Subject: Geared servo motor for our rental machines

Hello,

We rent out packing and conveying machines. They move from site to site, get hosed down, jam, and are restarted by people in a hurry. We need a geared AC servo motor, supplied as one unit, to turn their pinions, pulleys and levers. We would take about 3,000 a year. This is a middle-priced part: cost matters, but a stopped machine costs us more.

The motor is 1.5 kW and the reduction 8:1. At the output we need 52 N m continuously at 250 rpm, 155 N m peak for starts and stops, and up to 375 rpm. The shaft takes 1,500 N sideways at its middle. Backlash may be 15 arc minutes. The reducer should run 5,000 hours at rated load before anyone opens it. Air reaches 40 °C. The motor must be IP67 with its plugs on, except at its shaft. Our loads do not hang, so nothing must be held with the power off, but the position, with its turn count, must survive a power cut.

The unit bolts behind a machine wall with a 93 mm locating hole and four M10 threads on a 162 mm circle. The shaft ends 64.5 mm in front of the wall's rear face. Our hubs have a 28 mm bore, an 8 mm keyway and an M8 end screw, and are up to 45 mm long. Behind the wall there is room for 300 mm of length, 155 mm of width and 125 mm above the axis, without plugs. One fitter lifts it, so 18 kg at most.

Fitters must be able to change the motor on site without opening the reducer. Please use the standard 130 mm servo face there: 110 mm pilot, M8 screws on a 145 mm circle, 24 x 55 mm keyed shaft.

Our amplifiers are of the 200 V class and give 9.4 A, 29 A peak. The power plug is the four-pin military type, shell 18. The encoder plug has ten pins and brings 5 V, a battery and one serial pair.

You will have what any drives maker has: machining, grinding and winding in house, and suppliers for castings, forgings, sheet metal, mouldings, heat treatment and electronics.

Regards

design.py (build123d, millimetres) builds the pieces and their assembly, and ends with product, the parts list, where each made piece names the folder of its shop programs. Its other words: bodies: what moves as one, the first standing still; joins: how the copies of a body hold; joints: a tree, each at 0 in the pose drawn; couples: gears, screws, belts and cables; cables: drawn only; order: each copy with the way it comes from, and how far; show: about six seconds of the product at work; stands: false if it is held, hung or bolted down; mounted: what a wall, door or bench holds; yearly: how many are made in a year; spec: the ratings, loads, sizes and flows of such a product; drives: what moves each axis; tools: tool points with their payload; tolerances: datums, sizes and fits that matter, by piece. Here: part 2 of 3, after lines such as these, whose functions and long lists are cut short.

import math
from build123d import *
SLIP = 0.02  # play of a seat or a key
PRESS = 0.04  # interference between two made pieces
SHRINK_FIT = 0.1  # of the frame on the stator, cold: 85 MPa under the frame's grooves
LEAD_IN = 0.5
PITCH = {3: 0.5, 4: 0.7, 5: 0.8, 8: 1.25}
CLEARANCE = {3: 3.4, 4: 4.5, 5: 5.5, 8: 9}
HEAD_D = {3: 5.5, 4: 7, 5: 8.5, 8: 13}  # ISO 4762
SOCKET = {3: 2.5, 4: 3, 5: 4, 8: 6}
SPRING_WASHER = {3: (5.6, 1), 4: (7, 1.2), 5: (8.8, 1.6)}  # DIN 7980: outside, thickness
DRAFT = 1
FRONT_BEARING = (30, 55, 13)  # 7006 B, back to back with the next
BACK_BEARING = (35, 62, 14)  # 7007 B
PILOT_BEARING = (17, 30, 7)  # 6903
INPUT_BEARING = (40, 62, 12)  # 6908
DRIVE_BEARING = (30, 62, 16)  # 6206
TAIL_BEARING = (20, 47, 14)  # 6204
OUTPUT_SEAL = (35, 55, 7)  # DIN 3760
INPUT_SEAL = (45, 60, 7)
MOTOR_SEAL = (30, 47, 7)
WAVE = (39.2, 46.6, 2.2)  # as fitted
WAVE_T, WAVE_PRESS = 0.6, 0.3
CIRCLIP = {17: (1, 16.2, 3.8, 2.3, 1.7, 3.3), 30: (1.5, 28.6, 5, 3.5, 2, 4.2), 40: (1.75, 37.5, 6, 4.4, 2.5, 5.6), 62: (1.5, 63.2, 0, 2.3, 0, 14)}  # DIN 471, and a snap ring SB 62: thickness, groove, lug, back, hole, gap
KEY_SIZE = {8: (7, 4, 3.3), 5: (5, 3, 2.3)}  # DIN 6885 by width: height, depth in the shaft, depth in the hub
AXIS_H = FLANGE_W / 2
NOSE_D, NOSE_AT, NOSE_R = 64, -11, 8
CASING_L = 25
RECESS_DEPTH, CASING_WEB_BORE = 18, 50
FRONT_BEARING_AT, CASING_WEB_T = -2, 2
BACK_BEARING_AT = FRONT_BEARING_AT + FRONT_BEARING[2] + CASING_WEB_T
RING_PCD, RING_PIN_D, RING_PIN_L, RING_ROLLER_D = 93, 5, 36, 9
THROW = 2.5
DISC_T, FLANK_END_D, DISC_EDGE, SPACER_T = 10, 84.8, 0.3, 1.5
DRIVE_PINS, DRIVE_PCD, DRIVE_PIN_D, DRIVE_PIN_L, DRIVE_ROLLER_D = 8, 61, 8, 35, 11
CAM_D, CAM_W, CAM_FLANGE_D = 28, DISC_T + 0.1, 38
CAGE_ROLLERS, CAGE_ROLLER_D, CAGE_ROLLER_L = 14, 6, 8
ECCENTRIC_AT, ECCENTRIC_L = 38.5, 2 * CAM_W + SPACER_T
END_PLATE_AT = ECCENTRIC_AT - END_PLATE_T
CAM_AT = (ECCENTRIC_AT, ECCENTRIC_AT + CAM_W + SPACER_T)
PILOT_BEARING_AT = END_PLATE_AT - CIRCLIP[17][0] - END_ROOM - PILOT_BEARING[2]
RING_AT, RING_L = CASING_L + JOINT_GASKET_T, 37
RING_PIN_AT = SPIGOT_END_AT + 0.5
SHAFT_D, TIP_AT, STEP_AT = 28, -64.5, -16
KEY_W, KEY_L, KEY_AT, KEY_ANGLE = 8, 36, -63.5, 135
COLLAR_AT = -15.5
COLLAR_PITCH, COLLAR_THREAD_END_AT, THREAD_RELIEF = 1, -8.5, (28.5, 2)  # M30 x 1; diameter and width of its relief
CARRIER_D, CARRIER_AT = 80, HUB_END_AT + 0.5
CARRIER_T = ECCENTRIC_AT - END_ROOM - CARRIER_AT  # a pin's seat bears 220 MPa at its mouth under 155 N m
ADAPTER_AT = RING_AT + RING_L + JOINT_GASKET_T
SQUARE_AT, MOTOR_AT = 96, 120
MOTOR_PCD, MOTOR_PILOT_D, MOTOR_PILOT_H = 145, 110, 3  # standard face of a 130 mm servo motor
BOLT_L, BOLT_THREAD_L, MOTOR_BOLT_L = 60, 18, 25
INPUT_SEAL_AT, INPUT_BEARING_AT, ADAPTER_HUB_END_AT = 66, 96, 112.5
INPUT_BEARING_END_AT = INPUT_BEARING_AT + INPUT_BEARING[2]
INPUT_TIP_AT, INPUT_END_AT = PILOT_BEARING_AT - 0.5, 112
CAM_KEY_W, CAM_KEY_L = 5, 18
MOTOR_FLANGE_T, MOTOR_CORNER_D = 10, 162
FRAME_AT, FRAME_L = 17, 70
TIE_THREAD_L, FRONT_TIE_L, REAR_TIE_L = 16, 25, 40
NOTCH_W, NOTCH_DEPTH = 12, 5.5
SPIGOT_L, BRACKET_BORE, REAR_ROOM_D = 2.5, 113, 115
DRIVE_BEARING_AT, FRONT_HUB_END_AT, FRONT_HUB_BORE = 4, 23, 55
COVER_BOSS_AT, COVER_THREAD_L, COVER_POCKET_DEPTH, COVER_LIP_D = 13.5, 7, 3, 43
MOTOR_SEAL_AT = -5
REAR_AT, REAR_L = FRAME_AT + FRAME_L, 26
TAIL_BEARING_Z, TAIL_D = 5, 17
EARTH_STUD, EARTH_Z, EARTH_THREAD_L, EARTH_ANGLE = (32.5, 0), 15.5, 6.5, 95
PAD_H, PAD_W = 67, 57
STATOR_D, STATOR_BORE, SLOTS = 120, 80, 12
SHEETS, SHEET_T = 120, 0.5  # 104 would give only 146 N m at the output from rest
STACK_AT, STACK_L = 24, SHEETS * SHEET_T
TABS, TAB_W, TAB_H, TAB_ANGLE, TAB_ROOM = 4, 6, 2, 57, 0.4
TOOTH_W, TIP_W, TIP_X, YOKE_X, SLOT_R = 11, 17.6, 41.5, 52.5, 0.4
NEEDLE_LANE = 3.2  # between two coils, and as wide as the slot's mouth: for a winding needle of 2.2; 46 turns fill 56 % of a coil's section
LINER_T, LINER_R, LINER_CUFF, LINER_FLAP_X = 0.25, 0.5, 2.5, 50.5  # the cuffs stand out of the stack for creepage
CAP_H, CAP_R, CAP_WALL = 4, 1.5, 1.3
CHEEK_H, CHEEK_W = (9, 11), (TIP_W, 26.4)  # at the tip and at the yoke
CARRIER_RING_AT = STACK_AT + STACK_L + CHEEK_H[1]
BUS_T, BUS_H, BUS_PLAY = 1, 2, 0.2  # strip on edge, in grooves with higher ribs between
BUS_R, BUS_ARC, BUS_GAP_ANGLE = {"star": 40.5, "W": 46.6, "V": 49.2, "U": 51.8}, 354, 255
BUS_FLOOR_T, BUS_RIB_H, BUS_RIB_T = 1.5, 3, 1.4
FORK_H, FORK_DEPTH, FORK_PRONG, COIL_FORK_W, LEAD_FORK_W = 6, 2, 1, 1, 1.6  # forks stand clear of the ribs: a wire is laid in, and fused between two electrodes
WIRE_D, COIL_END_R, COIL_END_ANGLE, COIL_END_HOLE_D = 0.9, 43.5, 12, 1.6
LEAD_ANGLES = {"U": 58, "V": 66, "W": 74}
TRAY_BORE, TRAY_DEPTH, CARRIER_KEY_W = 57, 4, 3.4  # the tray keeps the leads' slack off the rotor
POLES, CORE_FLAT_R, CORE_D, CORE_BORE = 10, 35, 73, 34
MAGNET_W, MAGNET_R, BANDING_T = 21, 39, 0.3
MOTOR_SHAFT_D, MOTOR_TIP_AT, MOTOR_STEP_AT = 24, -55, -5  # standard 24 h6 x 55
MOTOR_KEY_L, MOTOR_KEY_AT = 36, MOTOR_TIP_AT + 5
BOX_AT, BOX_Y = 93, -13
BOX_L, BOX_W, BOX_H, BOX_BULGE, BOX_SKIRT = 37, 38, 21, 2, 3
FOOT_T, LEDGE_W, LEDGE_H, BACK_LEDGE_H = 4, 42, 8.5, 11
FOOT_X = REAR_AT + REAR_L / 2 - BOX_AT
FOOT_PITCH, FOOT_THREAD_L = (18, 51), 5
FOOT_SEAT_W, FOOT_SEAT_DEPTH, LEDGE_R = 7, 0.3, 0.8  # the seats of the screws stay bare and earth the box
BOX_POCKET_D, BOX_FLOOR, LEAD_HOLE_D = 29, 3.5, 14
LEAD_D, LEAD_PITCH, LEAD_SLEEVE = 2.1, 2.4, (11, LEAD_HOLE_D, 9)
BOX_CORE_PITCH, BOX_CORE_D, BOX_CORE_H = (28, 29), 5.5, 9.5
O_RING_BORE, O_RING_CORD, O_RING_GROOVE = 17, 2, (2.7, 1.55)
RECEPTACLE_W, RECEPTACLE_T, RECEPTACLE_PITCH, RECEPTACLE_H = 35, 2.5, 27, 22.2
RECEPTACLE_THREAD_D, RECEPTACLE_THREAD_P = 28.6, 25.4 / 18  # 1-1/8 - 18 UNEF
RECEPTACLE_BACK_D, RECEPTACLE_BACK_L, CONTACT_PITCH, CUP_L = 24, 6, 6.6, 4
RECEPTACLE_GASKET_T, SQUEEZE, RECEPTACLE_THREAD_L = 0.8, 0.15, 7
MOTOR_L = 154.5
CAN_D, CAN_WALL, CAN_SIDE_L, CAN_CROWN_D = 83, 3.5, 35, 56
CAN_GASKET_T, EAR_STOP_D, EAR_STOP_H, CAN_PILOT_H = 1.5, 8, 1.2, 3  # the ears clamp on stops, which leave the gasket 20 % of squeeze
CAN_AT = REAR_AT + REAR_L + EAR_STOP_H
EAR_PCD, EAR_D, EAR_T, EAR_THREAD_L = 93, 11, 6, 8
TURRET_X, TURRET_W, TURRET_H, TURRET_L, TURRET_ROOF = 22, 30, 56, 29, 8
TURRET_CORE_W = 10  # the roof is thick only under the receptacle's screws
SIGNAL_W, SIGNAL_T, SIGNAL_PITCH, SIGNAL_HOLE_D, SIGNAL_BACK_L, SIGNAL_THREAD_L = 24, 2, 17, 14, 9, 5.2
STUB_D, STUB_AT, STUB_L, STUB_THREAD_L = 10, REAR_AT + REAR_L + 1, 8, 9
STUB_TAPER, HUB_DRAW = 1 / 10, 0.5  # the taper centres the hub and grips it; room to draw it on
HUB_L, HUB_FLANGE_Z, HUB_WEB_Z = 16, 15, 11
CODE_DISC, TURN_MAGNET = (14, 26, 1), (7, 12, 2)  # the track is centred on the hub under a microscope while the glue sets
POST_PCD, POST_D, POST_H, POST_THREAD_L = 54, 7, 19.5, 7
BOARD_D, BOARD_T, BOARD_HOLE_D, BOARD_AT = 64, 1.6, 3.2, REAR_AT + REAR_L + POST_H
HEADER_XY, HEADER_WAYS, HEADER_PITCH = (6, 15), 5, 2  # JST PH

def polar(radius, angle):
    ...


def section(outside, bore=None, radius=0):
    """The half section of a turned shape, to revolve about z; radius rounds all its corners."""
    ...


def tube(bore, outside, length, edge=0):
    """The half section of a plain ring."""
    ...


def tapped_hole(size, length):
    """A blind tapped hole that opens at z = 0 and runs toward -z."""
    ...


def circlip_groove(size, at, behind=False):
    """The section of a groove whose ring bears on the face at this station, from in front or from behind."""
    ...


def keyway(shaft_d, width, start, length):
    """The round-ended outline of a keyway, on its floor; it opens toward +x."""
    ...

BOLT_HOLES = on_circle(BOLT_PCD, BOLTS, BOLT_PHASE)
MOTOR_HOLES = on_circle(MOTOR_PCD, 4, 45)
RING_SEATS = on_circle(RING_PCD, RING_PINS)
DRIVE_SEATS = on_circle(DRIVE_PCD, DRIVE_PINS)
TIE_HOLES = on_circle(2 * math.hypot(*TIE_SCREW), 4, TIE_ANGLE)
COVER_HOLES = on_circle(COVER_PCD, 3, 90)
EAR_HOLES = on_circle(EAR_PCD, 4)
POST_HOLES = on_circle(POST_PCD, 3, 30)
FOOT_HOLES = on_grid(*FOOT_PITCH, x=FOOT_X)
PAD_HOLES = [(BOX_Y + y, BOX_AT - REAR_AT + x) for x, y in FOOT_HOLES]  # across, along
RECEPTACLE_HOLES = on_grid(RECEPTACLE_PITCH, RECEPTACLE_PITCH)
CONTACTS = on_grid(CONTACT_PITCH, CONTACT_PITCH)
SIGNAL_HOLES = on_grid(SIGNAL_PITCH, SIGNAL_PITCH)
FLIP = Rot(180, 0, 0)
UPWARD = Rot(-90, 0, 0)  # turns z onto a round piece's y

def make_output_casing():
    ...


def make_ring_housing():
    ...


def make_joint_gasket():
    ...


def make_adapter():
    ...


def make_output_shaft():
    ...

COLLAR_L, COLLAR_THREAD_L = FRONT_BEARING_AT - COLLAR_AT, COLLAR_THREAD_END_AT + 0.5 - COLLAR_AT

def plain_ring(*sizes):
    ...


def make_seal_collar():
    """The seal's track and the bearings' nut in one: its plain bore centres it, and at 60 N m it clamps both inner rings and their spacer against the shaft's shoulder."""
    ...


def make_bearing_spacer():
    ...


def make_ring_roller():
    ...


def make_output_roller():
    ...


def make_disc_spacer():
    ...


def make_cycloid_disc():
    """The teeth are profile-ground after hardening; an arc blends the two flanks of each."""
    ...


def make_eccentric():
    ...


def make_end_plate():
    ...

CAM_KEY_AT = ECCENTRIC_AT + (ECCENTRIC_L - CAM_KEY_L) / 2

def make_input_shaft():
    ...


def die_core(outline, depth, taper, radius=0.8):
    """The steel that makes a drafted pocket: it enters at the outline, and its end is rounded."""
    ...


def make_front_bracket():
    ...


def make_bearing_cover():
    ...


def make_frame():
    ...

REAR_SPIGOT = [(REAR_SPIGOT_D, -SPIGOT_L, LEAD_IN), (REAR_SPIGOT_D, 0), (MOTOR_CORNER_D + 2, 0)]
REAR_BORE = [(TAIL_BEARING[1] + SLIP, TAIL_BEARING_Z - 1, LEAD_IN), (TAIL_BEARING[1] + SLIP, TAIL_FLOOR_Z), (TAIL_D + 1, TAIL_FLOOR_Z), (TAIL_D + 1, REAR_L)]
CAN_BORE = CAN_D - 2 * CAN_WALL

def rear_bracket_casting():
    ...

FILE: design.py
def make_rear_bracket():
    top = REAR_L + POST_H
    with BuildPart() as bracket:
        add(rear_bracket_casting())
        hub = [(70, TAIL_BEARING_Z - 1), (70, -SPIGOT_L)]
        revolve(section(hub + REAR_SPIGOT + [(MOTOR_CORNER_D + 2, top)], REAR_BORE[:-1] + [(TAIL_D + 1, top)]), Axis.Z, mode=Mode.INTERSECT)
        split(bisect_by=Plane.XZ.offset(-PAD_H))
        with Locations(*TIE_HOLES):
            Hole(CLEARANCE[5] / 2)
        with Locations(*[(x, y, REAR_L + EAR_STOP_H) for x, y in EAR_HOLES]):
            add(tapped_hole(4, EAR_THREAD_L), mode=Mode.SUBTRACT)
        with Locations(*[(x, y, top) for x, y in POST_HOLES]):
            add(tapped_hole(3, POST_THREAD_L), mode=Mode.SUBTRACT)
        with Locations((*EARTH_STUD, EARTH_Z)):
            add(FLIP * tapped_hole(4, EARTH_THREAD_L), mode=Mode.SUBTRACT)
        with Locations(*[(x, PAD_H, z) for x, z in PAD_HOLES]):
            add(UPWARD * tapped_hole(3, FOOT_THREAD_L), mode=Mode.SUBTRACT)
        with Locations((BOX_Y, PAD_H, REAR_L / 2)):
            Cylinder(LEAD_HOLE_D / 2, 2 * (PAD_H - BUS_R["U"]), rotation=(90, 0, 0), mode=Mode.SUBTRACT)
    return bracket.part


def box_outline():
    with BuildSketch() as outline:
        with BuildLine():
            x, y = BOX_L / 2, BOX_W / 2
            Polyline((-x, -y), (x, -y), (x, y), (-x, y))
            ThreePointArc((-x, y), (-x - BOX_BULGE, 0), (-x, -y))
        make_face()
        fillet(outline.vertices(), 2)
    return outline.sketch


def connector_box_casting():
    with BuildPart() as box:
        extrude(box_outline(), amount=BOX_H, taper=2.5)
        with BuildSketch():  # the skirt hangs over the frame, in front of the pad
            add(box_outline())
            split(bisect_by=Plane.YZ.offset(FOOT_X - REAR_L / 2 - 0.5), keep=Keep.BOTTOM)
        extrude(amount=-BOX_SKIRT, taper=2)
        for width, height in ((PAD_W, FOOT_T), (LEDGE_W, LEDGE_H), (BOX_W + 1, BACK_LEDGE_H)):
            with BuildSketch():
                with Locations((FOOT_X, 0)):
                    RectangleRounded(REAR_L, width, 1.5)
            step = extrude(amount=height, taper=2, mode=Mode.PRIVATE)
            add(step if height == FOOT_T else step.fillet(LEDGE_R, step.edges().group_by(Axis.Z)[-1]))
        with BuildSketch(Plane.XY.offset(FOOT_T)):
            with Locations(*[(x + math.copysign(1, x - FOOT_X), y + math.copysign(1, y)) for x, y in FOOT_HOLES]):
                RectangleRounded(FOOT_SEAT_W + 2, FOOT_SEAT_W + 2, 1.5)
        extrude(amount=-FOOT_SEAT_DEPTH, mode=Mode.SUBTRACT)
        revolve(section([(BOX_POCKET_D - 1.5, BOX_FLOOR, 0.8), (BOX_POCKET_D, BOX_H)]), Axis.Z, mode=Mode.SUBTRACT)
        with BuildSketch():
            with Locations((FOOT_X - 0.5, 0)):
                Circle(LEAD_HOLE_D / 2 - 0.5)
        extrude(amount=BOX_FLOOR, taper=3, mode=Mode.SUBTRACT)
        with BuildSketch():
            with Locations((FOOT_X, 0)):
                Circle(O_RING_BORE / 2 + O_RING_GROOVE[0])
                Circle(O_RING_BORE / 2, mode=Mode.SUBTRACT)
        extrude(amount=O_RING_GROOVE[1], mode=Mode.SUBTRACT)
        with BuildSketch(Plane.XY.offset(-BOX_SKIRT)):  # cores under the receptacle's threads
            with GridLocations(*BOX_CORE_PITCH, 2, 2):
                Circle(BOX_CORE_D / 2)
        extrude(amount=BOX_SKIRT + BOX_CORE_H, taper=3, mode=Mode.SUBTRACT)
    return box.part


def make_connector_box():
    with BuildPart() as box:
        add(connector_box_casting())
        with Locations(*FOOT_HOLES):
            Hole(CLEARANCE[3] / 2)
        with Locations(*[(x, y, BOX_H) for x, y in RECEPTACLE_HOLES]):
            add(tapped_hole(3, RECEPTACLE_THREAD_L), mode=Mode.SUBTRACT)
    return box.part


CAN_L = MOTOR_L - CAN_AT


def turret(inset, top):
    """The outline of the hollow turret that carries the signal receptacle"""
    with BuildSketch() as outline:
        with Locations((TURRET_X, 0)):
            RectangleRounded(TURRET_W - 2 * inset, top, 2, align=(Align.CENTER, Align.MIN))
    return outline.sketch


def encoder_cover_casting():
    with BuildPart() as cover:
        revolve(section([(CAN_D, 0), (CAN_D - 1.5, CAN_SIDE_L, 1.5), (CAN_CROWN_D, CAN_L)]), Axis.Z)
        extrude(turret(0, TURRET_H + 1), amount=TURRET_L, taper=DRAFT)
        with BuildSketch():
            with PolarLocations(EAR_PCD / 2 - EAR_D / 4, 4):
                SlotCenterToCenter(EAR_D / 2, EAR_D)
        extrude(amount=EAR_T, taper=2)
        revolve(section([(CAN_BORE, 0), (CAN_BORE - 1.8, CAN_SIDE_L - 2.3, 1), (CAN_CROWN_D - 2, CAN_L - 3)]), Axis.Z, mode=Mode.SUBTRACT)
        for inset, roof in ((CAN_WALL, TURRET_ROOF), ((TURRET_W - TURRET_CORE_W) / 2, CAN_WALL)):
            add(die_core(turret(inset, TURRET_H - roof), TURRET_L - 3, DRAFT), mode=Mode.SUBTRACT)
    return cover.part


def make_encoder_cover():
    with BuildPart() as cover:
        add(encoder_cover_casting())
        split(bisect_by=Plane.XZ.offset(-TURRET_H))
        with Locations(*EAR_HOLES):
            Hole(CLEARANCE[4] / 2)
        with Locations(Pos(TURRET_X, TURRET_H, TURRET_L / 2) * UPWARD):
            Hole(SIGNAL_HOLE_D / 2, TURRET_ROOF + 1)
            with Locations(*SIGNAL_HOLES):
                add(tapped_hole(3, SIGNAL_THREAD_L), mode=Mode.SUBTRACT)
    return cover.part


def make_cover_gasket():
    with BuildPart() as gasket:
        with BuildSketch():
            Circle(CAN_D / 2)
            add(turret(0, TURRET_H))
            Circle(CAN_BORE / 2, mode=Mode.SUBTRACT)
            add(turret(CAN_WALL, TURRET_H - CAN_WALL), mode=Mode.SUBTRACT)
        extrude(amount=CAN_GASKET_T)
    return gasket.part


# ---------------------------------------------------------------- stator
ROUNDED_SLOT_CORNERS = (2, 3, 5, 6)


def slot_corners():
    """The corners of the slot that follows the tooth on +x, from the bore round to the bore."""
    half = [Vector(STATOR_BORE / 2 - 3, TIP_W / 2), Vector(TIP_X, TIP_W / 2), Vector(TIP_X, TOOTH_W / 2), Vector(YOKE_X, TOOTH_W / 2)]
    apex = Vector(YOKE_X, YOKE_X * math.tan(math.pi / SLOTS))
    return [*half, apex, *[Vector(p.X, -p.Y).rotate(Axis.Z, 360 / SLOTS) for p in half[::-1]]]


def make_stator_lamination():
    """A closed ring, wound by a needle through the mouths of its slots."""
    with BuildPart() as sheet:
        with BuildSketch() as slot:
            Polygon(*slot_corners(), align=None)
            fillet([v for v in slot.vertices() if any((Vector(v) - slot_corners()[k]).length < 0.01 for k in ROUNDED_SLOT_CORNERS)], SLOT_R)
        with BuildSketch() as blank:
            Circle((STATOR_D + SHRINK_FIT) / 2)
            with PolarLocations(STATOR_D / 2, TABS, TAB_ANGLE):
                RectangleRounded(2 * TAB_H, TAB_W, 0.5)
            Circle(STATOR_BORE / 2, mode=Mode.SUBTRACT)
            with PolarLocations(0, SLOTS):
                add(slot.sketch, mode=Mode.SUBTRACT)
        extrude(blank.sketch, amount=SHEET_T)
    return sheet.part


def coil_edge(x, lane=NEEDLE_LANE):
    """How far from its tooth's middle a coil reaches at this x."""
    return x * math.tan(math.pi / SLOTS) - lane / 2 / math.cos(math.pi / SLOTS)


def liner_corners():
    """The outside of the liner in the slot that follows the tooth on +x, from flap to flap."""
    _, _, tip, yoke, apex, *_ = slot_corners()
    half = [*[Vector(x, coil_edge(x, NEEDLE_LANE - 2 * LINER_T)) for x in (LINER_FLAP_X, TIP_X)], tip, yoke]
    return [*half, apex, *[Vector(p.X, -p.Y).rotate(Axis.Z, 360 / SLOTS) for p in half[::-1]]]


def make_slot_liner():
    """One creased film lines the whole slot. Its flaps stand out through the mouth for winding, and are then tucked in between the two coils."""
    with BuildPart() as liner:
        with BuildSketch(Plane.XY.offset(-LINER_CUFF)):
            with BuildLine():
                FilletPolyline(*liner_corners(), radius=LINER_R)
                offset(amount=LINER_T, side=Side.LEFT)
            make_face()
        extrude(amount=STACK_L + 2 * LINER_CUFF, dir=(0, 0, 1))
    return liner.part


def make_tooth_insulator():
    """The end cap of a tooth, on z = 0. It has the tooth's outline, so the cuffs of two liners hold it and overlap it."""
    with BuildPart() as former:
        for x, width, height in zip((TIP_X - CAP_WALL / 2, YOKE_X + CAP_WALL / 2), CHEEK_W, CHEEK_H):
            with BuildSketch():
                with Locations((x, 0)):
                    Rectangle(CAP_WALL, width)
            extrude(amount=height, taper=DRAFT)
        with BuildSketch(Plane.YZ.offset(TIP_X - CAP_WALL / 2)) as cap:
            Trapezoid(TOOTH_W, CAP_H, 90 - DRAFT, align=(Align.CENTER, Align.MIN))
            fillet(cap.vertices().group_by(Axis.Y)[-1], CAP_R)
        extrude(amount=YOKE_X - TIP_X + CAP_WALL)
        with BuildSketch():
            with Locations(((TIP_X + YOKE_X) / 2, 0)):
                RectangleRounded(YOKE_X - TIP_X - 1, TOOTH_W - 2 * CAP_WALL, 1)
        extrude(amount=CAP_H - CAP_WALL, taper=2, mode=Mode.SUBTRACT)
    return former.part


def make_coil():
    inner_w, inner_l = TOOTH_W + 2 * LINER_T, STACK_L + 2 * CAP_H
    with BuildPart() as coil:
        for x in (TIP_X + 2 * LINER_T, YOKE_X - 2 * LINER_T):
            build = coil_edge(x) - inner_w / 2
            with BuildSketch(Plane.YZ.offset(x)):
                RectangleRounded(inner_w + 2 * build, inner_l + 2 * build, CAP_R + build)
        loft()
        with BuildSketch(Plane.YZ):
            RectangleRounded(inner_w, inner_l, CAP_R)
        extrude(amount=YOKE_X, mode=Mode.SUBTRACT)
    return coil.part


# Neighbouring coils are wound against each other and lie in series; the pairs follow U, V, W twice round, every second one reversed.
# Each end: its ring and its angle.
COIL_ENDS = [end for pair in range(SLOTS // 2) for end in (("UVW"[pair % 3], 720 / SLOTS * pair - COIL_END_ANGLE), ("star", 720 / SLOTS * (pair + 0.5) + COIL_END_ANGLE))]
BUS_START_ANGLE = BUS_GAP_ANGLE + (360 - BUS_ARC) / 2
BUS_TRACK_W = BUS_T + BUS_PLAY + 2 * BUS_RIB_T  # a groove with its two ribs
BUS_CARRIER_D, BUS_CARRIER_BORE = 2 * BUS_R["U"] + BUS_TRACK_W, 2 * BUS_R["star"] - BUS_TRACK_W


def make_ring_carrier():
    """Its skirt pilots in the inner cheeks, and a key between two of them clocks it; a bridge in each groove clocks the ring."""
    skirt, top = 2 * (TIP_X - CAP_WALL), BUS_FLOOR_T + BUS_RIB_H
    grooves = [(2 * radius - BUS_T - BUS_PLAY, 2 * radius + BUS_T + BUS_PLAY) for radius in BUS_R.values()]
    with BuildPart() as carrier:
        revolve(section([(skirt - 0.4, -TRAY_DEPTH), (skirt, 0), (BUS_CARRIER_D, 0), (BUS_CARRIER_D - 0.2, top)],
                        [(TRAY_BORE, -TRAY_DEPTH), (TRAY_BORE, BUS_FLOOR_T - TRAY_DEPTH), (BUS_CARRIER_BORE - 0.2, BUS_FLOOR_T - TRAY_DEPTH), (BUS_CARRIER_BORE + 0.2, top)]), Axis.Z)
        for inner, outer in grooves:
            revolve(Pos(0, 0, BUS_FLOOR_T) * Rot(0, 0, BUS_START_ANGLE - 0.5) * tube(inner, outer, BUS_RIB_H), Axis.Z, BUS_ARC + 1, mode=Mode.SUBTRACT)
        revolve(Pos(0, 0, BUS_FLOOR_T) * tube(2 * BUS_R["star"] + BUS_TRACK_W, 2 * BUS_R["W"] - BUS_TRACK_W, BUS_RIB_H), Axis.Z, mode=Mode.SUBTRACT)
        with BuildSketch():
            with PolarLocations(skirt / 2, 1, BUS_GAP_ANGLE):
                Rectangle(2 * CAP_WALL, CARRIER_KEY_W)
        extrude(amount=-TRAY_DEPTH, taper=2)
        with Locations(*[polar(COIL_END_R, angle) for _, angle in COIL_ENDS]):
            Hole(COIL_END_HOLE_D / 2)
    return carrier.part


def forks(name):
    """The forks of this ring: degrees from its start, and the width of the slot."""
    ends = [(angle, COIL_FORK_W) for ring, angle in COIL_ENDS if ring == name] + [(angle, LEAD_FORK_W) for ring, angle in LEAD_ANGLES.items() if ring == name]
    return sorted(((angle - BUS_START_ANGLE) % 360, width) for angle, width in ends)


def bus_ring(name):
    radius = BUS_R[name]
    with BuildPart() as ring:
        revolve(tube(2 * radius - BUS_T, 2 * radius + BUS_T, BUS_H), Axis.Z, BUS_ARC)
        for angle, width in forks(name):
            span = math.degrees((width + 2 * FORK_PRONG) / radius)
            revolve(Rot(0, 0, angle - span / 2) * tube(2 * radius - BUS_T, 2 * radius + BUS_T, FORK_H), Axis.Z, span)
            with Locations(Rot(0, 0, angle) * Pos(radius, 0, FORK_H)):
                Box(2 * BUS_T, width, 2 * FORK_DEPTH, mode=Mode.SUBTRACT)
    return ring.part


def make_star_ring():
    return bus_ring("star")


def make_bus_ring_u():
    return bus_ring("U")


def make_bus_ring_v():
    return bus_ring("V")


def make_bus_ring_w():
    return bus_ring("W")


# ---------------------------------------------------------------- rotor and encoder
TAIL_BEARING_AT = REAR_AT + TAIL_BEARING_Z
MOTOR_SHAFT_OUTSIDE = [(MOTOR_SHAFT_D - SLIP, MOTOR_TIP_AT, 1), (MOTOR_SHAFT_D - SLIP, MOTOR_STEP_AT), (DRIVE_BEARING[0], MOTOR_STEP_AT, 0.8), (DRIVE_BEARING[0], DRIVE_BEARING_AT + DRIVE_BEARING[2]),
                       (39, DRIVE_BEARING_AT + DRIVE_BEARING[2]), (39, STACK_AT), (CORE_BORE + PRESS, STACK_AT), (CORE_BORE + PRESS, STACK_AT + STACK_L, 1), (26, STACK_AT + STACK_L), (26, TAIL_BEARING_AT),
                       (TAIL_BEARING[0], TAIL_BEARING_AT), (TAIL_BEARING[0], TAIL_BEARING_AT + TAIL_BEARING[2] + 0.5, LEAD_IN), (TAIL_D, TAIL_BEARING_AT + TAIL_BEARING[2] + 0.5), (TAIL_D, STUB_AT - HUB_DRAW),
                       (STUB_D + HUB_DRAW * STUB_TAPER, STUB_AT - HUB_DRAW), (STUB_D - STUB_L * STUB_TAPER, STUB_AT + STUB_L, LEAD_IN)]


def make_motor_shaft():
    with BuildPart() as shaft:
        revolve(section(MOTOR_SHAFT_OUTSIDE), Axis.Z)
        revolve(circlip_groove(30, DRIVE_BEARING_AT), Axis.Z, mode=Mode.SUBTRACT)
        extrude(keyway(MOTOR_SHAFT_D, KEY_W, MOTOR_KEY_AT, MOTOR_KEY_L), amount=KEY_W, mode=Mode.SUBTRACT)
        with Locations((0, 0, STUB_AT + STUB_L)):
            add(tapped_hole(3, STUB_THREAD_L), mode=Mode.SUBTRACT)
    return shaft.part


def make_rotor_core():
    with BuildPart() as core:
        with BuildSketch():
            RegularPolygon(CORE_FLAT_R, POLES, major_radius=False, rotation=180 / POLES)
        extrude(amount=STACK_L)
        revolve(tube(CORE_BORE, CORE_D, STACK_L, LEAD_IN), Axis.Z, mode=Mode.INTERSECT)
    return core.part


def make_magnet():
    with BuildPart() as magnet:
        with BuildSketch():
            with Locations((CORE_FLAT_R, 0)):
                Rectangle(MAGNET_R, MAGNET_W, align=(Align.MIN, Align.CENTER))
            Circle(MAGNET_R, mode=Mode.INTERSECT)
        extrude(amount=STACK_L)
    return magnet.part


def make_banding():
    return plain_ring(2 * MAGNET_R, 2 * (MAGNET_R + BANDING_T), STACK_L)


HUB_OUTSIDE = [(16, 0, 0.3), (16, HUB_FLANGE_Z - 2), (CODE_DISC[1] + 1, HUB_FLANGE_Z - 2, 0.3), (CODE_DISC[1] + 1, HUB_FLANGE_Z, 0.3), (CODE_DISC[0] - 0.1, HUB_FLANGE_Z), (CODE_DISC[0] - 0.1, HUB_L)]
HUB_BORE = [(STUB_D, 0, LEAD_IN), (STUB_D - (STUB_L + HUB_DRAW) * STUB_TAPER, STUB_L + HUB_DRAW), (CLEARANCE[3], STUB_L + HUB_DRAW), (CLEARANCE[3], HUB_WEB_Z), (6.5, HUB_WEB_Z), (6.5, HUB_L - TURN_MAGNET[2]), (TURN_MAGNET[1] + 0.1, HUB_L - TURN_MAGNET[2]), (TURN_MAGNET[1] + 0.1, HUB_L)]


def make_encoder_hub():
    with BuildPart() as hub:
        revolve(section(HUB_OUTSIDE, HUB_BORE), Axis.Z)
    return hub.part


def make_encoder_board():
    with BuildPart() as board:
        with BuildSketch():
            Circle(BOARD_D / 2)
            with Locations(*POST_HOLES):
                Circle(BOARD_HOLE_D / 2, mode=Mode.SUBTRACT)
        extrude(amount=BOARD_T)
    return board.part


# ---------------------------------------------------------------- bought parts
def bearing_rings(bore, outside, width):
    """Inner and outer ring of a sealed ball bearing of either kind; the ball row and the seals are drawn as one with the outer"""
    band, edge = 0.32 * (outside - bore), 0.6
    track = [(bore + band, 0), (bore + band, 0.3 * width), (bore + 0.6 * band, 0.4 * width)]
    with BuildPart() as inner:
        revolve(section(track + [(d, width - z) for d, z in track[::-1]], [(bore, 0, edge), (bore, width, edge)]), Axis.Z)
    with BuildPart() as outer:
        seals = [(outside - band, 0), (outside - band, 0.3), (bore + band + 0.04, 0.3), *[(d + 0.04, z) for d, z in track[1:]]]
        revolve(section([(outside, 0, edge), (outside, width, edge)], seals + [(d, width - z) for d, z in seals[::-1]]), Axis.Z)
    return inner.part, outer.part


def shaft_seal(bore, outside, width, dimples=0):
    """A lip seal with a dust lip; its air side lies on z = 0."""
    r, h, w = bore / 2, (outside - bore) / 2, width
    case = [(0.93, 0), (1, 0.1), (1, 0.9), (0.93, 1), (0.76, 1), (0.72, 0.95), (0.72, 0.28)]
    lips = [(0.3, 0.28), (0.25, 0.42), (0.4, 0.6), (0.4, 0.8), (0.3, 0.92), (0.2, 0.92), (0, 0.74), (0, 0.68), (0.15, 0.28), (0, 0.12), (0, 0.06), (0.2, 0.1), (0.3, 0.1), (0.33, 0)]
    with BuildPart() as seal:
        with BuildSketch(Plane.XZ):
            with BuildLine():
                Polyline(*[(r + a * h, b * w) for a, b in case], *[(r + a * w, b * w) for a, b in lips], close=True)
            make_face()
        revolve(axis=Axis.Z)
        if dimples:
            with PolarLocations(r + 0.65 * h, dimples, 27):
                Box(2, 2.5, 1.2, mode=Mode.SUBTRACT)
    return seal.part


def shaft_circlip(size):
    thickness, groove, lug, back, hole, gap = CIRCLIP[size]
    inner, across = groove / 2, gap / 2 + hole
    with BuildPart() as ring:
        with BuildSketch():
            with Locations((0, 0.2 * back)):
                Circle(inner + 0.8 * back)
            with Locations((-across, -0.6 * inner), (across, -0.6 * inner)):
                Rectangle(2 * hole, inner + lug, align=(Align.CENTER, Align.MAX))
            Circle(inner + lug, mode=Mode.INTERSECT)
            Circle(inner, mode=Mode.SUBTRACT)
            Rectangle(gap, inner + 2 * lug, align=(Align.CENTER, Align.MAX), mode=Mode.SUBTRACT)
            down = math.sqrt((inner + lug - hole) ** 2 - across**2)
            with Locations((-across, -down), (across, -down)):
                Circle(hole / 2, mode=Mode.SUBTRACT)
        extrude(amount=thickness)
    return ring.part


def bore_circlip(size):
    """A flat-wire ring without lugs."""
    thickness, groove, _, back, _, gap = CIRCLIP[size]
    with BuildPart() as ring:
        with BuildSketch():
            Circle(groove / 2)
            Circle(groove / 2 - back, mode=Mode.SUBTRACT)
            Rectangle(gap, groove, align=(Align.CENTER, Align.MAX), mode=Mode.SUBTRACT)
        extrude(amount=thickness)
    return ring.part


def parallel_key(width, length, round_ends=True):
    """A DIN 6885 key along x, with its underside on z = 0."""
    with BuildPart() as key:
        with BuildSketch():
            SlotOverall(length, width) if round_ends else Rectangle(length, width)
        extrude(amount=KEY_SIZE[width][0])
        chamfer(key.edges().filter_by(Plane.XY), 0.3)
    return key.part


def dowel_pin(diameter, length):
    with BuildPart() as pin:
        revolve(section([(diameter - 0.6, 0), (diameter, 1.2), (diameter, length, 0.4)]), Axis.Z)
    return pin.part


def cap_screw(size, length, washer=False):
    """An ISO 4762 screw that bears on z = 0, with or without a captive spring washer."""
    washer_d, lift = SPRING_WASHER[size] if washer else (0, 0)
    seat = [(washer_d, 0), (washer_d, lift, 0.2 * lift), (HEAD_D[size] - 0.6, lift), (HEAD_D[size], lift + 0.3)] if washer else [(HEAD_D[size], 0)]
    with BuildPart() as screw:
        revolve(section([(size, lift - length, min(0.12 * size, 0.6)), (size, 0), *seat, (HEAD_D[size], lift + size, 0.09 * size)]), Axis.Z)
        with BuildSketch(Plane.XY.offset(lift + size)):
            RegularPolygon(SOCKET[size] / 2, 6, major_radius=False)
        extrude(amount=-0.55 * size, mode=Mode.SUBTRACT)
    return screw.part


def make_roller_cage():
    middle = (CAM_D + CAGE_ROLLER_D) / 2
    with BuildPart() as cage:
        revolve(tube(CAM_D + 2, CAM_D + 2 * CAGE_ROLLER_D - 2, DISC_T), Axis.Z)
        with Locations((0, 0, DISC_T / 2)):
            with PolarLocations(middle, CAGE_ROLLERS):
                Cylinder(CAGE_ROLLER_D / 2, CAGE_ROLLER_L)
    return cage.part


def make_wave_washer():
    rise = (WAVE[2] + WAVE_PRESS - WAVE_T) / 2
    edges = [Edge.make_spline([(*polar(d / 2, a), rise + rise * math.cos(math.radians(3 * a))) for a in range(0, 360, 10)], periodic=True) for d in WAVE[:2]]
    with BuildPart() as washer:
        extrude(Face.make_surface_from_curves(*edges), amount=WAVE_T, dir=(0, 0, 1))
    return washer.part


def make_o_ring():
    with BuildPart() as ring:
        Torus((O_RING_BORE + O_RING_CORD) / 2, O_RING_CORD / 2)
    return ring.part


def square_flange(width, holes):
    with BuildSketch() as flange:
        RectangleRounded(width, width, (width - 2 * holes[0][0]) / 2)
        with Locations(*holes):
            Circle(1.6, mode=Mode.SUBTRACT)
    return flange.sketch


def flange_gasket(width, holes, bore):
    with BuildPart() as gasket:
        extrude(square_flange(width, holes), amount=RECEPTACLE_GASKET_T)
        Hole(bore / 2)
    return gasket.part


def make_power_receptacle():
    d, p, start = RECEPTACLE_THREAD_D, RECEPTACLE_THREAD_P, RECEPTACLE_T + 2
    crests = [point for k in range(11) for point in ((d - 1.4, start + k * p), (d, start + (k + 0.45) * p), (d, start + (k + 0.55) * p))]
    with BuildPart() as shell:
        extrude(square_flange(RECEPTACLE_W, RECEPTACLE_HOLES), amount=RECEPTACLE_T)
        revolve(section([(RECEPTACLE_BACK_D, -RECEPTACLE_BACK_L), (RECEPTACLE_BACK_D, 0), (d - 1.4, 0), *crests, (d - 1.4, start + 11 * p), (d - 1.4, RECEPTACLE_H, 0.4)]), Axis.Z)
        with BuildSketch(Plane.XY.offset(RECEPTACLE_H)):
            Circle(12.2)
            with Locations((12.2, 0)):
                Rectangle(2.6, 2.4, mode=Mode.SUBTRACT)  # the key
        extrude(amount=-15, mode=Mode.SUBTRACT)
        with Locations(*CONTACTS):
            Hole(1.2)
    return shell.part


def make_power_contact():
    cup = -RECEPTACLE_BACK_L
    with BuildPart() as contact:
        revolve(section([(4, cup - CUP_L), (4, cup), (2.4, cup), (2.4, RECEPTACLE_H - 3, 0.7)]), Axis.Z)
    return contact.part


SIGNAL_PINS = [(x, y) for y, row in ((2.4, (-2.4, 0, 2.4)), (0, (-3.6, -1.2, 1.2, 3.6)), (-2.4, (-2.4, 0, 2.4))) for x in row]


def make_signal_receptacle():
    with BuildPart() as shell:
        extrude(square_flange(SIGNAL_W, SIGNAL_HOLES), amount=SIGNAL_T)
        revolve(section([(SIGNAL_HOLE_D - 0.4, -SIGNAL_BACK_L + 2), (SIGNAL_HOLE_D - 0.4, 0), (15, 0), (15, 8), (16, 8), (16, 10), (15, 10), (15, 13, 0.4)], [(0, -SIGNAL_BACK_L + 2), (0, 4), (12.5, 4), (12.5, 13)]), Axis.Z)
        with BuildSketch(Plane.XY.offset(-SIGNAL_BACK_L)):
            with Locations(*SIGNAL_PINS):
                Circle(0.55)
        extrude(amount=SIGNAL_BACK_L + 10)
    return shell.part


HEADER_W, HEADER_L, HEADER_H = (HEADER_WAYS + 1) * HEADER_PITCH, 7.6, 4.8
PLUG_Y, PLUG_L = 3, 7


def make_board_plug():
    """It is pushed into the header from +y; a rib keys it."""
    with BuildPart() as plug:
        with Locations((0, PLUG_Y, HEADER_H / 2)):
            Box(HEADER_W - 1.2, PLUG_L, HEADER_H - 1.2, align=(Align.CENTER, Align.MIN, Align.CENTER))
            Box(HEADER_PITCH, PLUG_L, HEADER_H / 2, align=(Align.CENTER, Align.MIN, Align.MIN))
    return plug.part


def make_board_connector():
    """A side-entry header."""
    plug = make_board_plug()
    with BuildPart() as header:
        Box(HEADER_W, HEADER_L, HEADER_H, align=(Align.CENTER, Align.MIN, Align.MIN))
        add(plug, mode=Mode.SUBTRACT)
    return header.part


TERMINAL_T, TERMINAL_L, TERMINAL_TUBE_D = 1.6, 14, 4.2

def make_earth_terminal():
    with BuildPart() as lug:
        with BuildSketch():
            Circle(4)
            Rectangle(TERMINAL_L - 5, 3.6, align=(Align.MIN, Align.CENTER))
            Circle(2.15, mode=Mode.SUBTRACT)
        extrude(amount=TERMINAL_T)
        with BuildSketch(Plane.YZ.offset(TERMINAL_L)):
            with Locations((0, TERMINAL_TUBE_D / 2)):
                Circle(TERMINAL_TUBE_D / 2)
        extrude(amount=-7)
    return lug.part


# ---------------------------------------------------------------- places
def reducer(station, x=0, y=0):
    return Location(Plane((station, x, AXIS_H + y), x_dir=(0, 1, 0), z_dir=(1, 0, 0)))


def motor(station, x=0, y=0):
    return reducer(MOTOR_AT + station, x, y)


def spin(angle):
    return Rot(0, 0, angle)


def key_seat(shaft_d, width, length):
    return Pos(shaft_d / 2 - KEY_SIZE[width][1], 0, length / 2) * Rot(0, 90, 0)


BOX = Pos(MOTOR_AT + BOX_AT, BOX_Y, AXIS_H + PAD_H)
RECEPTACLE = BOX * Pos(0, 0, BOX_H + RECEPTACLE_GASKET_T - SQUEEZE)
TURRET = Pos(MOTOR_AT + CAN_AT + TURRET_L / 2, TURRET_X, AXIS_H + TURRET_H)
SIGNAL = TURRET * Pos(0, 0, RECEPTACLE_GASKET_T - SQUEEZE)
EARTH = motor(REAR_AT + EARTH_Z, *EARTH_STUD) * spin(EARTH_ANGLE) * FLIP
BUS_AT = CARRIER_RING_AT + BUS_FLOOR_T
BUS = motor(BUS_AT) * spin(BUS_START_ANGLE)
HEADER = motor(BOARD_AT + BOARD_T, *HEADER_XY)
DISC_AT = [at + (CAM_W - DISC_T) / 2 for at in CAM_AT]
TOOTH_ANGLES = [k * 360 / SLOTS for k in range(SLOTS)]

if __name__ == "__main__":
    front_inner, front_outer = bearing_rings(*FRONT_BEARING)
    back_inner, back_outer = bearing_rings(*BACK_BEARING)
    pilot_inner, pilot_outer = bearing_rings(*PILOT_BEARING)
    input_inner, input_outer = bearing_rings(*INPUT_BEARING)
    drive_inner, drive_outer = bearing_rings(*DRIVE_BEARING)
    tail_inner, tail_outer = bearing_rings(*TAIL_BEARING)
    joint_gasket, disc, cage, end_plate = make_joint_gasket(), make_cycloid_disc(), make_roller_cage(), make_end_plate()
    ring_pin, ring_roller = dowel_pin(RING_PIN_D, RING_PIN_L), make_ring_roller()
    output_pin, output_roller = dowel_pin(DRIVE_PIN_D, DRIVE_PIN_L), make_output_roller()
    lamination, liner, insulator, coil = make_stator_lamination(), make_slot_liner(), make_tooth_insulator(), make_coil()
    magnet, contact = make_magnet(), make_power_contact()
    housing_bolt, motor_bolt = cap_screw(8, BOLT_L), cap_screw(8, MOTOR_BOLT_L)
    front_screw, rear_screw = cap_screw(5, FRONT_TIE_L), cap_screw(5, REAR_TIE_L, True)
    long_m4, short_m4, screw_m3, short_m3 = cap_screw(4, 14, True), cap_screw(4, 10, True), cap_screw(3, 10, True), cap_screw(3, 8, True)
    assembly = Compound(children=[
        reducer(0) * make_output_casing(),  # Output casing-1
        reducer(RING_AT) * make_ring_housing(),  # Ring housing-1
        reducer(ADAPTER_AT) * make_adapter(),  # Adapter-1
        *[reducer(at) * joint_gasket for at in (CASING_L, RING_AT + RING_L)],  # Joint gasket
        *[reducer(RECESS_DEPTH, *xy) * FLIP * housing_bolt for xy in BOLT_HOLES],  # Housing bolt
        reducer(0) * spin(KEY_ANGLE) * make_output_shaft(),  # Output shaft-1
        reducer(KEY_AT) * spin(KEY_ANGLE) * key_seat(SHAFT_D, KEY_W, KEY_L) * parallel_key(KEY_W, KEY_L, False),  # Output key-1
        reducer(COLLAR_AT) * make_seal_collar(),  # Seal collar-1
        reducer(NOSE_AT) * shaft_seal(*OUTPUT_SEAL, dimples=6),  # Output seal-1
        reducer(BACK_BEARING_AT - CASING_WEB_T) * make_bearing_spacer(),  # Bearing spacer-1
        reducer(FRONT_BEARING_AT) * front_inner,  # Front bearing inner-1
        reducer(FRONT_BEARING_AT) * front_outer,  # Front bearing outer-1
        reducer(BACK_BEARING_AT) * back_inner,  # Back bearing inner-1
        reducer(BACK_BEARING_AT) * back_outer,  # Back bearing outer-1
        *[reducer(CARRIER_AT + DRIVE_PIN_L, *xy) * FLIP * output_pin for xy in DRIVE_SEATS],  # Output pin
        *[reducer(CARRIER_AT + CARRIER_T + 0.1, *xy) * output_roller for xy in DRIVE_SEATS],  # Output roller
        *[reducer(RING_PIN_AT + RING_PIN_L, *xy) * FLIP * ring_pin for xy in RING_SEATS],  # Ring pin
        *[reducer(ECCENTRIC_AT, *xy) * ring_roller for xy in RING_SEATS],  # Ring roller
        *[reducer(at, 0, y) * disc for at, y in zip(DISC_AT, (THROW, -THROW))],  # Cycloid disc
        *[reducer(at, 0, y) * cage for at, y in zip(DISC_AT, (THROW, -THROW))],  # Roller cage
        reducer(ECCENTRIC_AT + CAM_W) * make_disc_spacer(),  # Disc spacer-1
        reducer(ECCENTRIC_AT) * make_eccentric(),  # Eccentric-1
        *[reducer(at) * end_plate for at in (END_PLATE_AT, ECCENTRIC_AT + ECCENTRIC_L)],  # End plate
        reducer(PILOT_BEARING_AT) * pilot_inner,  # Pilot bearing inner-1
        reducer(PILOT_BEARING_AT) * pilot_outer,  # Pilot bearing outer-1
        reducer(END_PLATE_AT - CIRCLIP[17][0]) * shaft_circlip(17),  # Circlip 17-1
        reducer(INPUT_TIP_AT) * make_input_shaft(),  # Input shaft-1
        reducer(CAM_KEY_AT) * key_seat(PILOT_BEARING[0], CAM_KEY_W, CAM_KEY_L) * parallel_key(CAM_KEY_W, CAM_KEY_L),  # Eccentric key-1
        reducer(INPUT_BEARING_AT) * input_inner,  # Input bearing inner-1
        reducer(INPUT_BEARING_AT) * input_outer,  # Input bearing outer-1
        reducer(INPUT_BEARING_END_AT) * shaft_circlip(40),  # Circlip 40-1
        reducer(INPUT_BEARING_END_AT) * bore_circlip(62),  # Bore circlip-1
        reducer(INPUT_SEAL_AT + INPUT_SEAL[2]) * FLIP * shaft_seal(*INPUT_SEAL),  # Input seal-1
        motor(0) * make_front_bracket(),  # Front bracket-1
        *[motor(MOTOR_FLANGE_T, *xy) * motor_bolt for xy in MOTOR_HOLES],  # Motor bolt
        motor(0) * make_bearing_cover(),  # Bearing cover-1
        motor(MOTOR_SEAL_AT + MOTOR_SEAL[2]) * FLIP * shaft_seal(*MOTOR_SEAL),  # Motor seal-1
        *[motor(COVER_POCKET_DEPTH - MOTOR_PILOT_H, *xy) * FLIP * short_m4 for xy in COVER_HOLES],  # Bearing cover screw
        motor(FRAME_AT) * make_frame(),  # Frame-1
        *[motor(NOTCH_DEPTH, *xy) * FLIP * front_screw for xy in TIE_HOLES],  # Front frame screw
        motor(REAR_AT) * make_rear_bracket(),  # Rear bracket-1
        *[motor(REAR_AT + REAR_L, *xy) * rear_screw for xy in TIE_HOLES],  # Rear frame screw
        *[motor(STACK_AT + k * SHEET_T) * lamination for k in range(SHEETS)],  # Stator lamination
        *[motor(STACK_AT) * spin(a) * liner for a in TOOTH_ANGLES],  # Slot liner
        *[motor(at) * spin(a) * way * insulator for at, way in ((STACK_AT, FLIP), (STACK_AT + STACK_L, spin(0))) for a in TOOTH_ANGLES],  # Tooth insulator
        *[motor(STACK_AT + STACK_L / 2) * spin(a) * coil for a in TOOTH_ANGLES],  # Coil
        motor(CARRIER_RING_AT) * make_ring_carrier(),  # Ring carrier-1
        BUS * make_star_ring(),  # Star ring-1
        BUS * make_bus_ring_u(),  # Bus ring U-1
        BUS * make_bus_ring_v(),  # Bus ring V-1
        BUS * make_bus_ring_w(),  # Bus ring W-1
        motor(0) * make_motor_shaft(),  # Motor shaft-1
        motor(MOTOR_KEY_AT) * key_seat(MOTOR_SHAFT_D, KEY_W, MOTOR_KEY_L) * parallel_key(KEY_W, MOTOR_KEY_L),  # Motor key-1
        motor(STACK_AT) * make_rotor_core(),  # Rotor core-1
        *[motor(STACK_AT) * spin(k * 360 / POLES) * magnet for k in range(POLES)],  # Magnet
        motor(STACK_AT) * make_banding(),  # Rotor banding-1
        motor(DRIVE_BEARING_AT) * drive_inner,  # Drive bearing inner-1
        motor(DRIVE_BEARING_AT) * drive_outer,  # Drive bearing outer-1
        motor(DRIVE_BEARING_AT - CIRCLIP[30][0]) * shaft_circlip(30),  # Circlip 30-1
        motor(TAIL_BEARING_AT) * tail_inner,  # Tail bearing inner-1
        motor(TAIL_BEARING_AT) * tail_outer,  # Tail bearing outer-1
        motor(TAIL_BEARING_AT + TAIL_BEARING[2] - WAVE_PRESS / 2) * make_wave_washer(),  # Wave washer-1
        EARTH * make_earth_terminal(),  # Earth terminal-1
        EARTH * Pos(0, 0, TERMINAL_T) * cap_screw(4, 8, True),  # Earth screw-1
        BOX * Pos(FOOT_X, 0, -LEAD_SLEEVE[2]) * plain_ring(*LEAD_SLEEVE),  # Lead sleeve-1
        BOX * make_connector_box(),  # Connector box-1
        BOX * Pos(FOOT_X, 0, O_RING_GROOVE[1] / 2) * make_o_ring(),  # Box O-ring-1
        *[BOX * Pos(*xy, FOOT_T - FOOT_SEAT_DEPTH) * short_m3 for xy in FOOT_HOLES],  # Box screw
        BOX * Pos(0, 0, BOX_H) * flange_gasket(RECEPTACLE_W, RECEPTACLE_HOLES, BOX_POCKET_D),  # Receptacle gasket-1
        RECEPTACLE * make_power_receptacle(),  # Power receptacle-1
        *[RECEPTACLE * Pos(*xy) * contact for xy in CONTACTS],  # Power contact
        *[RECEPTACLE * Pos(*xy, RECEPTACLE_T) * screw_m3 for xy in RECEPTACLE_HOLES],  # Receptacle screw
        motor(STUB_AT) * make_encoder_hub(),  # Encoder hub-1
        motor(STUB_AT + HUB_WEB_Z) * screw_m3,  # Hub screw-1
        motor(STUB_AT + HUB_FLANGE_Z) * plain_ring(*CODE_DISC, 0.3),  # Code disc-1
        motor(STUB_AT + HUB_L - TURN_MAGNET[2]) * plain_ring(*TURN_MAGNET, 0.3),  # Turn magnet-1
        motor(BOARD_AT) * make_encoder_board(),  # Encoder board-1
        HEADER * make_board_connector(),  # Board connector-1
        HEADER * make_board_plug(),  # Board plug-1
        *[motor(BOARD_AT + BOARD_T, *xy) * short_m3 for xy in POST_HOLES],  # Board screw
        motor(REAR_AT + REAR_L) * make_cover_gasket(),  # Cover gasket-1
        motor(CAN_AT) * make_encoder_cover(),  # Encoder cover-1
        *[motor(CAN_AT + EAR_T, *xy) * long_m4 for xy in EAR_HOLES],  # Encoder cover screw
        TURRET * flange_gasket(SIGNAL_W, SIGNAL_HOLES, SIGNAL_HOLE_D),  # Signal gasket-1
        SIGNAL * make_signal_receptacle(),  # Signal receptacle-1
        *[SIGNAL * Pos(*xy, SIGNAL_T) * short_m3 for xy in SIGNAL_HOLES],  # Signal screw
    ])

# ---------------------------------------------------------------- product
def copies(name, count, first=1):
    return [f"{name}-{k}" for k in range(first, first + count)]


def made(name, material, finish, **more):
    return {name: {"folder": name.lower().replace(" ", "_"), "material": material, "finish": finish, **more}}


def bought(name, what, material, finish, grams, **more):
    return {name: {"bought": what, "material": material, "finish": finish, "grams": grams, **more}}


def bearing(name, number, sizes, grams, kind="deep groove"):
    what = "{} ball bearing {}, {} x {} x {}".format(kind, number, *sizes)
    return {**bought(f"{name} inner", what, "bearing steel", "bright steel", 0.35 * grams), **bought(f"{name} outer", what, "bearing steel", "bright steel", 0.65 * grams)}


def seal(name, sizes, grams):
    return bought(name, "rotary shaft seal {} x {} x {}, type AS, nbr".format(*sizes), "rubber", "black rubber", grams)


def screw(name, size, length, finish="zinc steel"):
    return {name: {"bought": f"ISO4762 M{size}x{length}", "finish": finish}}


def sems(name, size, length, finish="zinc steel"):
    thread = {"male": True, "d": size, "pitch": PITCH[size], "from": [0, 0, 0], "to": [0, 0, SPRING_WASHER[size][1] - length]}
    return {name: {"bought": f"socket cap screw M{size} x {length} with captive spring washer", "material": "steel", "finish": finish, "threads": [thread]}}


def collar_thread(male, start, end):
    return [{"male": male, "d": FRONT_BEARING[0], "pitch": COLLAR_PITCH, "from": [0, 0, start], "to": [0, 0, end]}]


def fit(diameter, z, size):
    return {"at": [diameter / 2, 0, z], "size": size}


def point(place, x=0, y=0, z=0):
    return [round(v, 2) for v in (place * Pos(x, y, z)).position]


def wire(diameter, finish, *through):
    return {"d": diameter, "finish": finish, "through": [["housing", at, way] for at, way in through]}


def put(what, way=None, travel=0, **more):
    step = {"put": [what] if isinstance(what, str) else what, **more}
    return {**step, "from": way, "travel": travel} if way else step


def rings(name):
    return [f"{name} inner-1", f"{name} outer-1"]


def radial(angle):
    return [0, *polar(1, angle)]


FRONT, REAR, UP = [-1, 0, 0], [1, 0, 0], [0, 0, 1]
BLACK = "black paint"
SHEET_COPIES = copies("Stator lamination", SHEETS)
POWER_RECEPTACLE = "power receptacle MS3102A18-10P, 4 pins, 23 A, 500 V"
CUP_Z = -RECEPTACLE_BACK_L - CUP_L
FORK_FLOOR_AT, WIRE_BEND_R = BUS_AT + FORK_H - FORK_DEPTH, 3
# The power leads run as a bundle of two by two: a lap in the tray, a turn over the rings, and back to the sleeve. This gives 70 of slack to close the bracket and to solder the cups.
LEAD_BEND_R, LAP_R, LAP_AT, LAP_RISE_ANGLE = 8, 33.5, 100.5, 95
RETURN_R, RETURN_AT, RETURN_ANGLE, SLEEVE_ANGLE = 52, 102.3, 135, 111.5
LOOP_R, LOOP_PITCH, LOOP_AT = 29.5, 1.2, 139.5  # the encoder's wires lie in a loop that lets the cover come off by 120


def on_round(station, radius, angle, heading=90):
    """A point of a wire in the motor; its heading counts anticlockwise from outward."""
    return point(motor(station, *polar(radius, angle))), radial(angle + heading)


def coil_end(ring, angle):
    """Up through the carrier, and over into its fork."""
    side, at = math.copysign(1, BUS_R[ring] - COIL_END_R), FORK_FLOOR_AT + WIRE_D / 2
    rise = [(point(motor(station, *polar(COIL_END_R, angle))), REAR) for station in (STACK_AT + STACK_L + CAP_H + 1, at - WIRE_BEND_R)]
    over = [on_round(at, radius, angle, 90 - 90 * side) for radius in (COIL_END_R + side * WIRE_BEND_R, BUS_R[ring] + side * BUS_T / 2)]
    return wire(WIRE_D, "copper", *rise, *over)


def coil_link(angle):
    at, radius, half = STACK_AT - CAP_H - 3, 48, 5
    ends = [(point(motor(at, *polar(radius, angle + side * half))), way) for side, way in ((-1, FRONT), (1, REAR))]
    return wire(WIRE_D, "copper", ends[0], on_round(at - radius * math.radians(half), radius, angle), ends[1])


def way_to_cup(side, layer):
    """From the lap to the receptacle. Side is 1 on the outside of the lap, layer is 1 toward the encoder."""
    out, back = side * LEAD_PITCH / 2, layer * LEAD_PITCH / 2
    apex = Vector((LAP_R + RETURN_R) / 2, (RETURN_R - LAP_R) / 2 - out).rotate(Axis.Z, RETURN_ANGLE)
    x = RETURN_AT + back - BOX_AT
    low, cup = (BOX * Pos(x, out, -3)).position, (RECEPTACLE * Pos(layer * CONTACT_PITCH / 2, side * CONTACT_PITCH / 2, CUP_Z)).position
    slant = (cup - low).normalized()
    return [on_round(LAP_AT + back, LAP_R + out, LAP_RISE_ANGLE), on_round(RETURN_AT + back, LAP_R + out, RETURN_ANGLE),
            (point(motor(RETURN_AT + back, apex.X, apex.Y)), radial(RETURN_ANGLE)),
            *[on_round(RETURN_AT + back, RETURN_R - out, angle, -90) for angle in (RETURN_ANGLE, SLEEVE_ANGLE)],
            (point(BOX, x, out, -LEAD_SLEEVE[2] - 1), UP), (point(Pos(low)), UP), (point(Pos((low + cup) / 2)), list(2 * slant.Z * slant - Vector(UP))), (point(Pos(cup)), UP)]


def phase_lead(ring, side, layer, finish):
    """It leaves its fork straight inward, and bends into the lap."""
    angle, at, radius = LEAD_ANGLES[ring], FORK_FLOOR_AT + LEAD_FORK_W / 2, LAP_R + side * LEAD_PITCH / 2
    bend = math.asin(LEAD_BEND_R / (radius + LEAD_BEND_R))
    inward = [on_round(at, r, angle, 180) for r in (BUS_R[ring], LEAD_BEND_R / math.tan(bend))]
    return wire(LEAD_D, finish, *inward, on_round(max(LAP_AT + layer * LEAD_PITCH / 2, at - 1), radius, angle + math.degrees(bend)), *way_to_cup(side, layer))


def earth_lead():
    start = point(EARTH, TERMINAL_L, 0, TERMINAL_TUBE_D / 2), radial(EARTH_ANGLE)
    return wire(LEAD_D, "green plastic", start, on_round(LAP_AT - LEAD_PITCH / 2, LAP_R - LEAD_PITCH / 2, LEAD_ANGLES["U"]), *way_to_cup(-1, -1))


def signal_wire(way, pin, finish):
    start = point(HEADER, (way - HEADER_WAYS // 2) * HEADER_PITCH, PLUG_Y + PLUG_L, HEADER_H / 2)
    loop = [on_round(LOOP_AT, LOOP_R + way * LOOP_PITCH, angle) for angle in range(100, 401, 60)]
    return wire(1, finish, (start, UP), *loop, (point(SIGNAL, *SIGNAL_PINS[pin], -SIGNAL_BACK_L), UP))


product = {
    "name": "Geared AC servo actuator, 1.5 kW, cycloidal 8:1",
    "yearly": 3000,
    "pieces": {
        **made("Output casing", "cast iron", "bright steel"),
        **made("Ring housing", "ductile iron", BLACK),
        **made("Adapter", "aluminium A356", BLACK),
        **made("Joint gasket", "card", "black card"),  # oil-proof gasket fibre, drawn as clamped
        **made("Output shaft", "alloy steel 42CrMo4", "bright steel", threads=collar_thread(True, STEP_AT + 1, COLLAR_THREAD_END_AT)),
        **made("Seal collar", "alloy steel 42CrMo4", "ground steel", threads=collar_thread(False, 0, COLLAR_THREAD_L)),  # set with threadlocker, which also seals the thread
        **made("Bearing spacer", "steel C45", "ground steel"),
        **made("Output roller", "bearing steel 100Cr6", "ground steel"),
        **made("Ring roller", "bearing steel 100Cr6", "ground steel"),
        **made("Cycloid disc", "bearing steel 100Cr6", "ground steel"),
        **made("Disc spacer", "cast iron", "cast iron"),
        **made("Eccentric", "bearing steel 100Cr6", "ground steel"),
        **made("End plate", "spring steel", "bright steel"),
        **made("Input shaft", "alloy steel 42CrMo4", "bright steel"),
        **made("Front bracket", "aluminium A380", BLACK),
        **made("Bearing cover", "aluminium A380", "aluminium"),
        **made("Frame", "aluminium 6063-T6", BLACK),
        **made("Rear bracket", "aluminium A380", BLACK),
        **made("Connector box", "aluminium A380", BLACK),
        **made("Encoder cover", "aluminium A380", BLACK),
        **made("Cover gasket", "rubber NBR", "black rubber"),
        **made("Stator lamination", "electrical steel M400-50A", "steel"),
        **made("Tooth insulator", "PBT-GF30 V0", "white plastic"),
        **made("Ring carrier", "PBT-GF30 V0", "white plastic"),
        **made("Star ring", "copper", "copper"),
        **made("Bus ring U", "copper", "copper"),
        **made("Bus ring V", "copper", "copper"),
        **made("Bus ring W", "copper", "copper"),
        **made("Motor shaft", "steel C45", "bright steel"),
        **made("Rotor core", "structural steel S355", "steel"),
        **made("Encoder hub", "aluminium 6061-T6", "aluminium"),
        **made("Encoder board", "FR4", "green"),
        **bearing("Front bearing", "7006-B-2RS", FRONT_BEARING, 110, "angular contact"),
        **bearing("Back bearing", "7007-B-2RS", BACK_BEARING, 150, "angular contact"),
        **bearing("Pilot bearing", "6903-2RS C3", PILOT_BEARING, 18),
        **bearing("Input bearing", "6908-2RS C3", INPUT_BEARING, 112),
        **bearing("Drive bearing", "6206-2RS", DRIVE_BEARING, 200),
        **bearing("Tail bearing", "6204-2RS", TAIL_BEARING, 106),
        **seal("Output seal", OUTPUT_SEAL, 22),
        **seal("Input seal", INPUT_SEAL, 18),
        **seal("Motor seal", MOTOR_SEAL, 17),
        **bought("Roller cage", "cylindrical roller bearing without rings (roller and cage assembly) 28 x 40 x 10", "bearing steel", "bright steel", 28),  # a bearing maker supplies this width to order
        **bought("Ring pin", "hardened dowel pin 5 m6 x 36, steel, DIN 6325", "hardened steel, 60 HRC", "ground steel", 5.5),
        **bought("Output pin", "hardened dowel pin 8 m6 x 35, steel, ISO 8734", "hardened steel, 60 HRC", "ground steel", 13.8),
        **bought("Output key", "square-ended parallel key DIN6885 B 8 x 7 x 36, steel C45", "steel C45", "bright steel", 15.8),
        **bought("Motor key", "parallel key DIN6885 A 8 x 7 x 36, steel C45", "steel C45", "bright steel", 15),
        **bought("Eccentric key", "parallel key DIN6885 A 5 x 5 x 18, steel C45", "steel C45", "bright steel", 3.3),
        **bought("Circlip 17", "shaft circlip DIN 471 17 x 1, groove 16.2 x 1.1", "spring steel", "blackened spring steel", 0.8, flexible=True),
        **bought("Circlip 30", "shaft circlip DIN 471 30 x 1.5, groove 28.6 x 1.6", "spring steel", "blackened spring steel", 3.2, flexible=True),
        **bought("Circlip 40", "shaft circlip DIN 471 40 x 1.75, groove 37.5 x 1.85", "spring steel", "blackened spring steel", 6, flexible=True),
        **bought("Bore circlip", "snap ring for bores SB 62 x 1.5, groove 63.2 x 1.6", "spring steel", "blackened spring steel", 4.8, flexible=True),
        **bought("Wave washer", "wave spring washer for bearing 6204, 46.6 x 39.2 x 0.6, free height 3.3, 90 N at 2.2", "spring steel", "bright steel", 2.3, flexible=True),
        **bought("Coil", "enamelled copper winding wire 0.9 mm, class F, 46 turns", "copper", "copper", 44),
        **bought("Slot liner", "slot insulation paper, polyester laminate DMD 0.25 mm, class F, strip 65 wide", "PET", "white plastic", 1.3, flexible=True),  # cut and creased by the machine that inserts it
        **bought("Magnet", "neodymium magnet segment N38SH, 60 x 21 x 4", "neodymium", "nickel", 33.5),  # magnetised on the rotor, north and south in turn
        **bought("Rotor banding", "glass-fibre banding tape 0.3 mm, resin-impregnated", "glass fibre", "#c9c08a plastic", 8),
        **bought("Code disc", "reflective glass code disc 26 x 14 x 1, absolute track", "glass", "chrome", 1),
        **bought("Turn magnet", "ring magnet 12 x 7 x 2, two poles across", "ferrite", "dark grey", 0.7),
        **bought("Power receptacle", POWER_RECEPTACLE, "aluminium", BLACK, 26),
        **bought("Power contact", POWER_RECEPTACLE, "brass", "silver", 1.4),
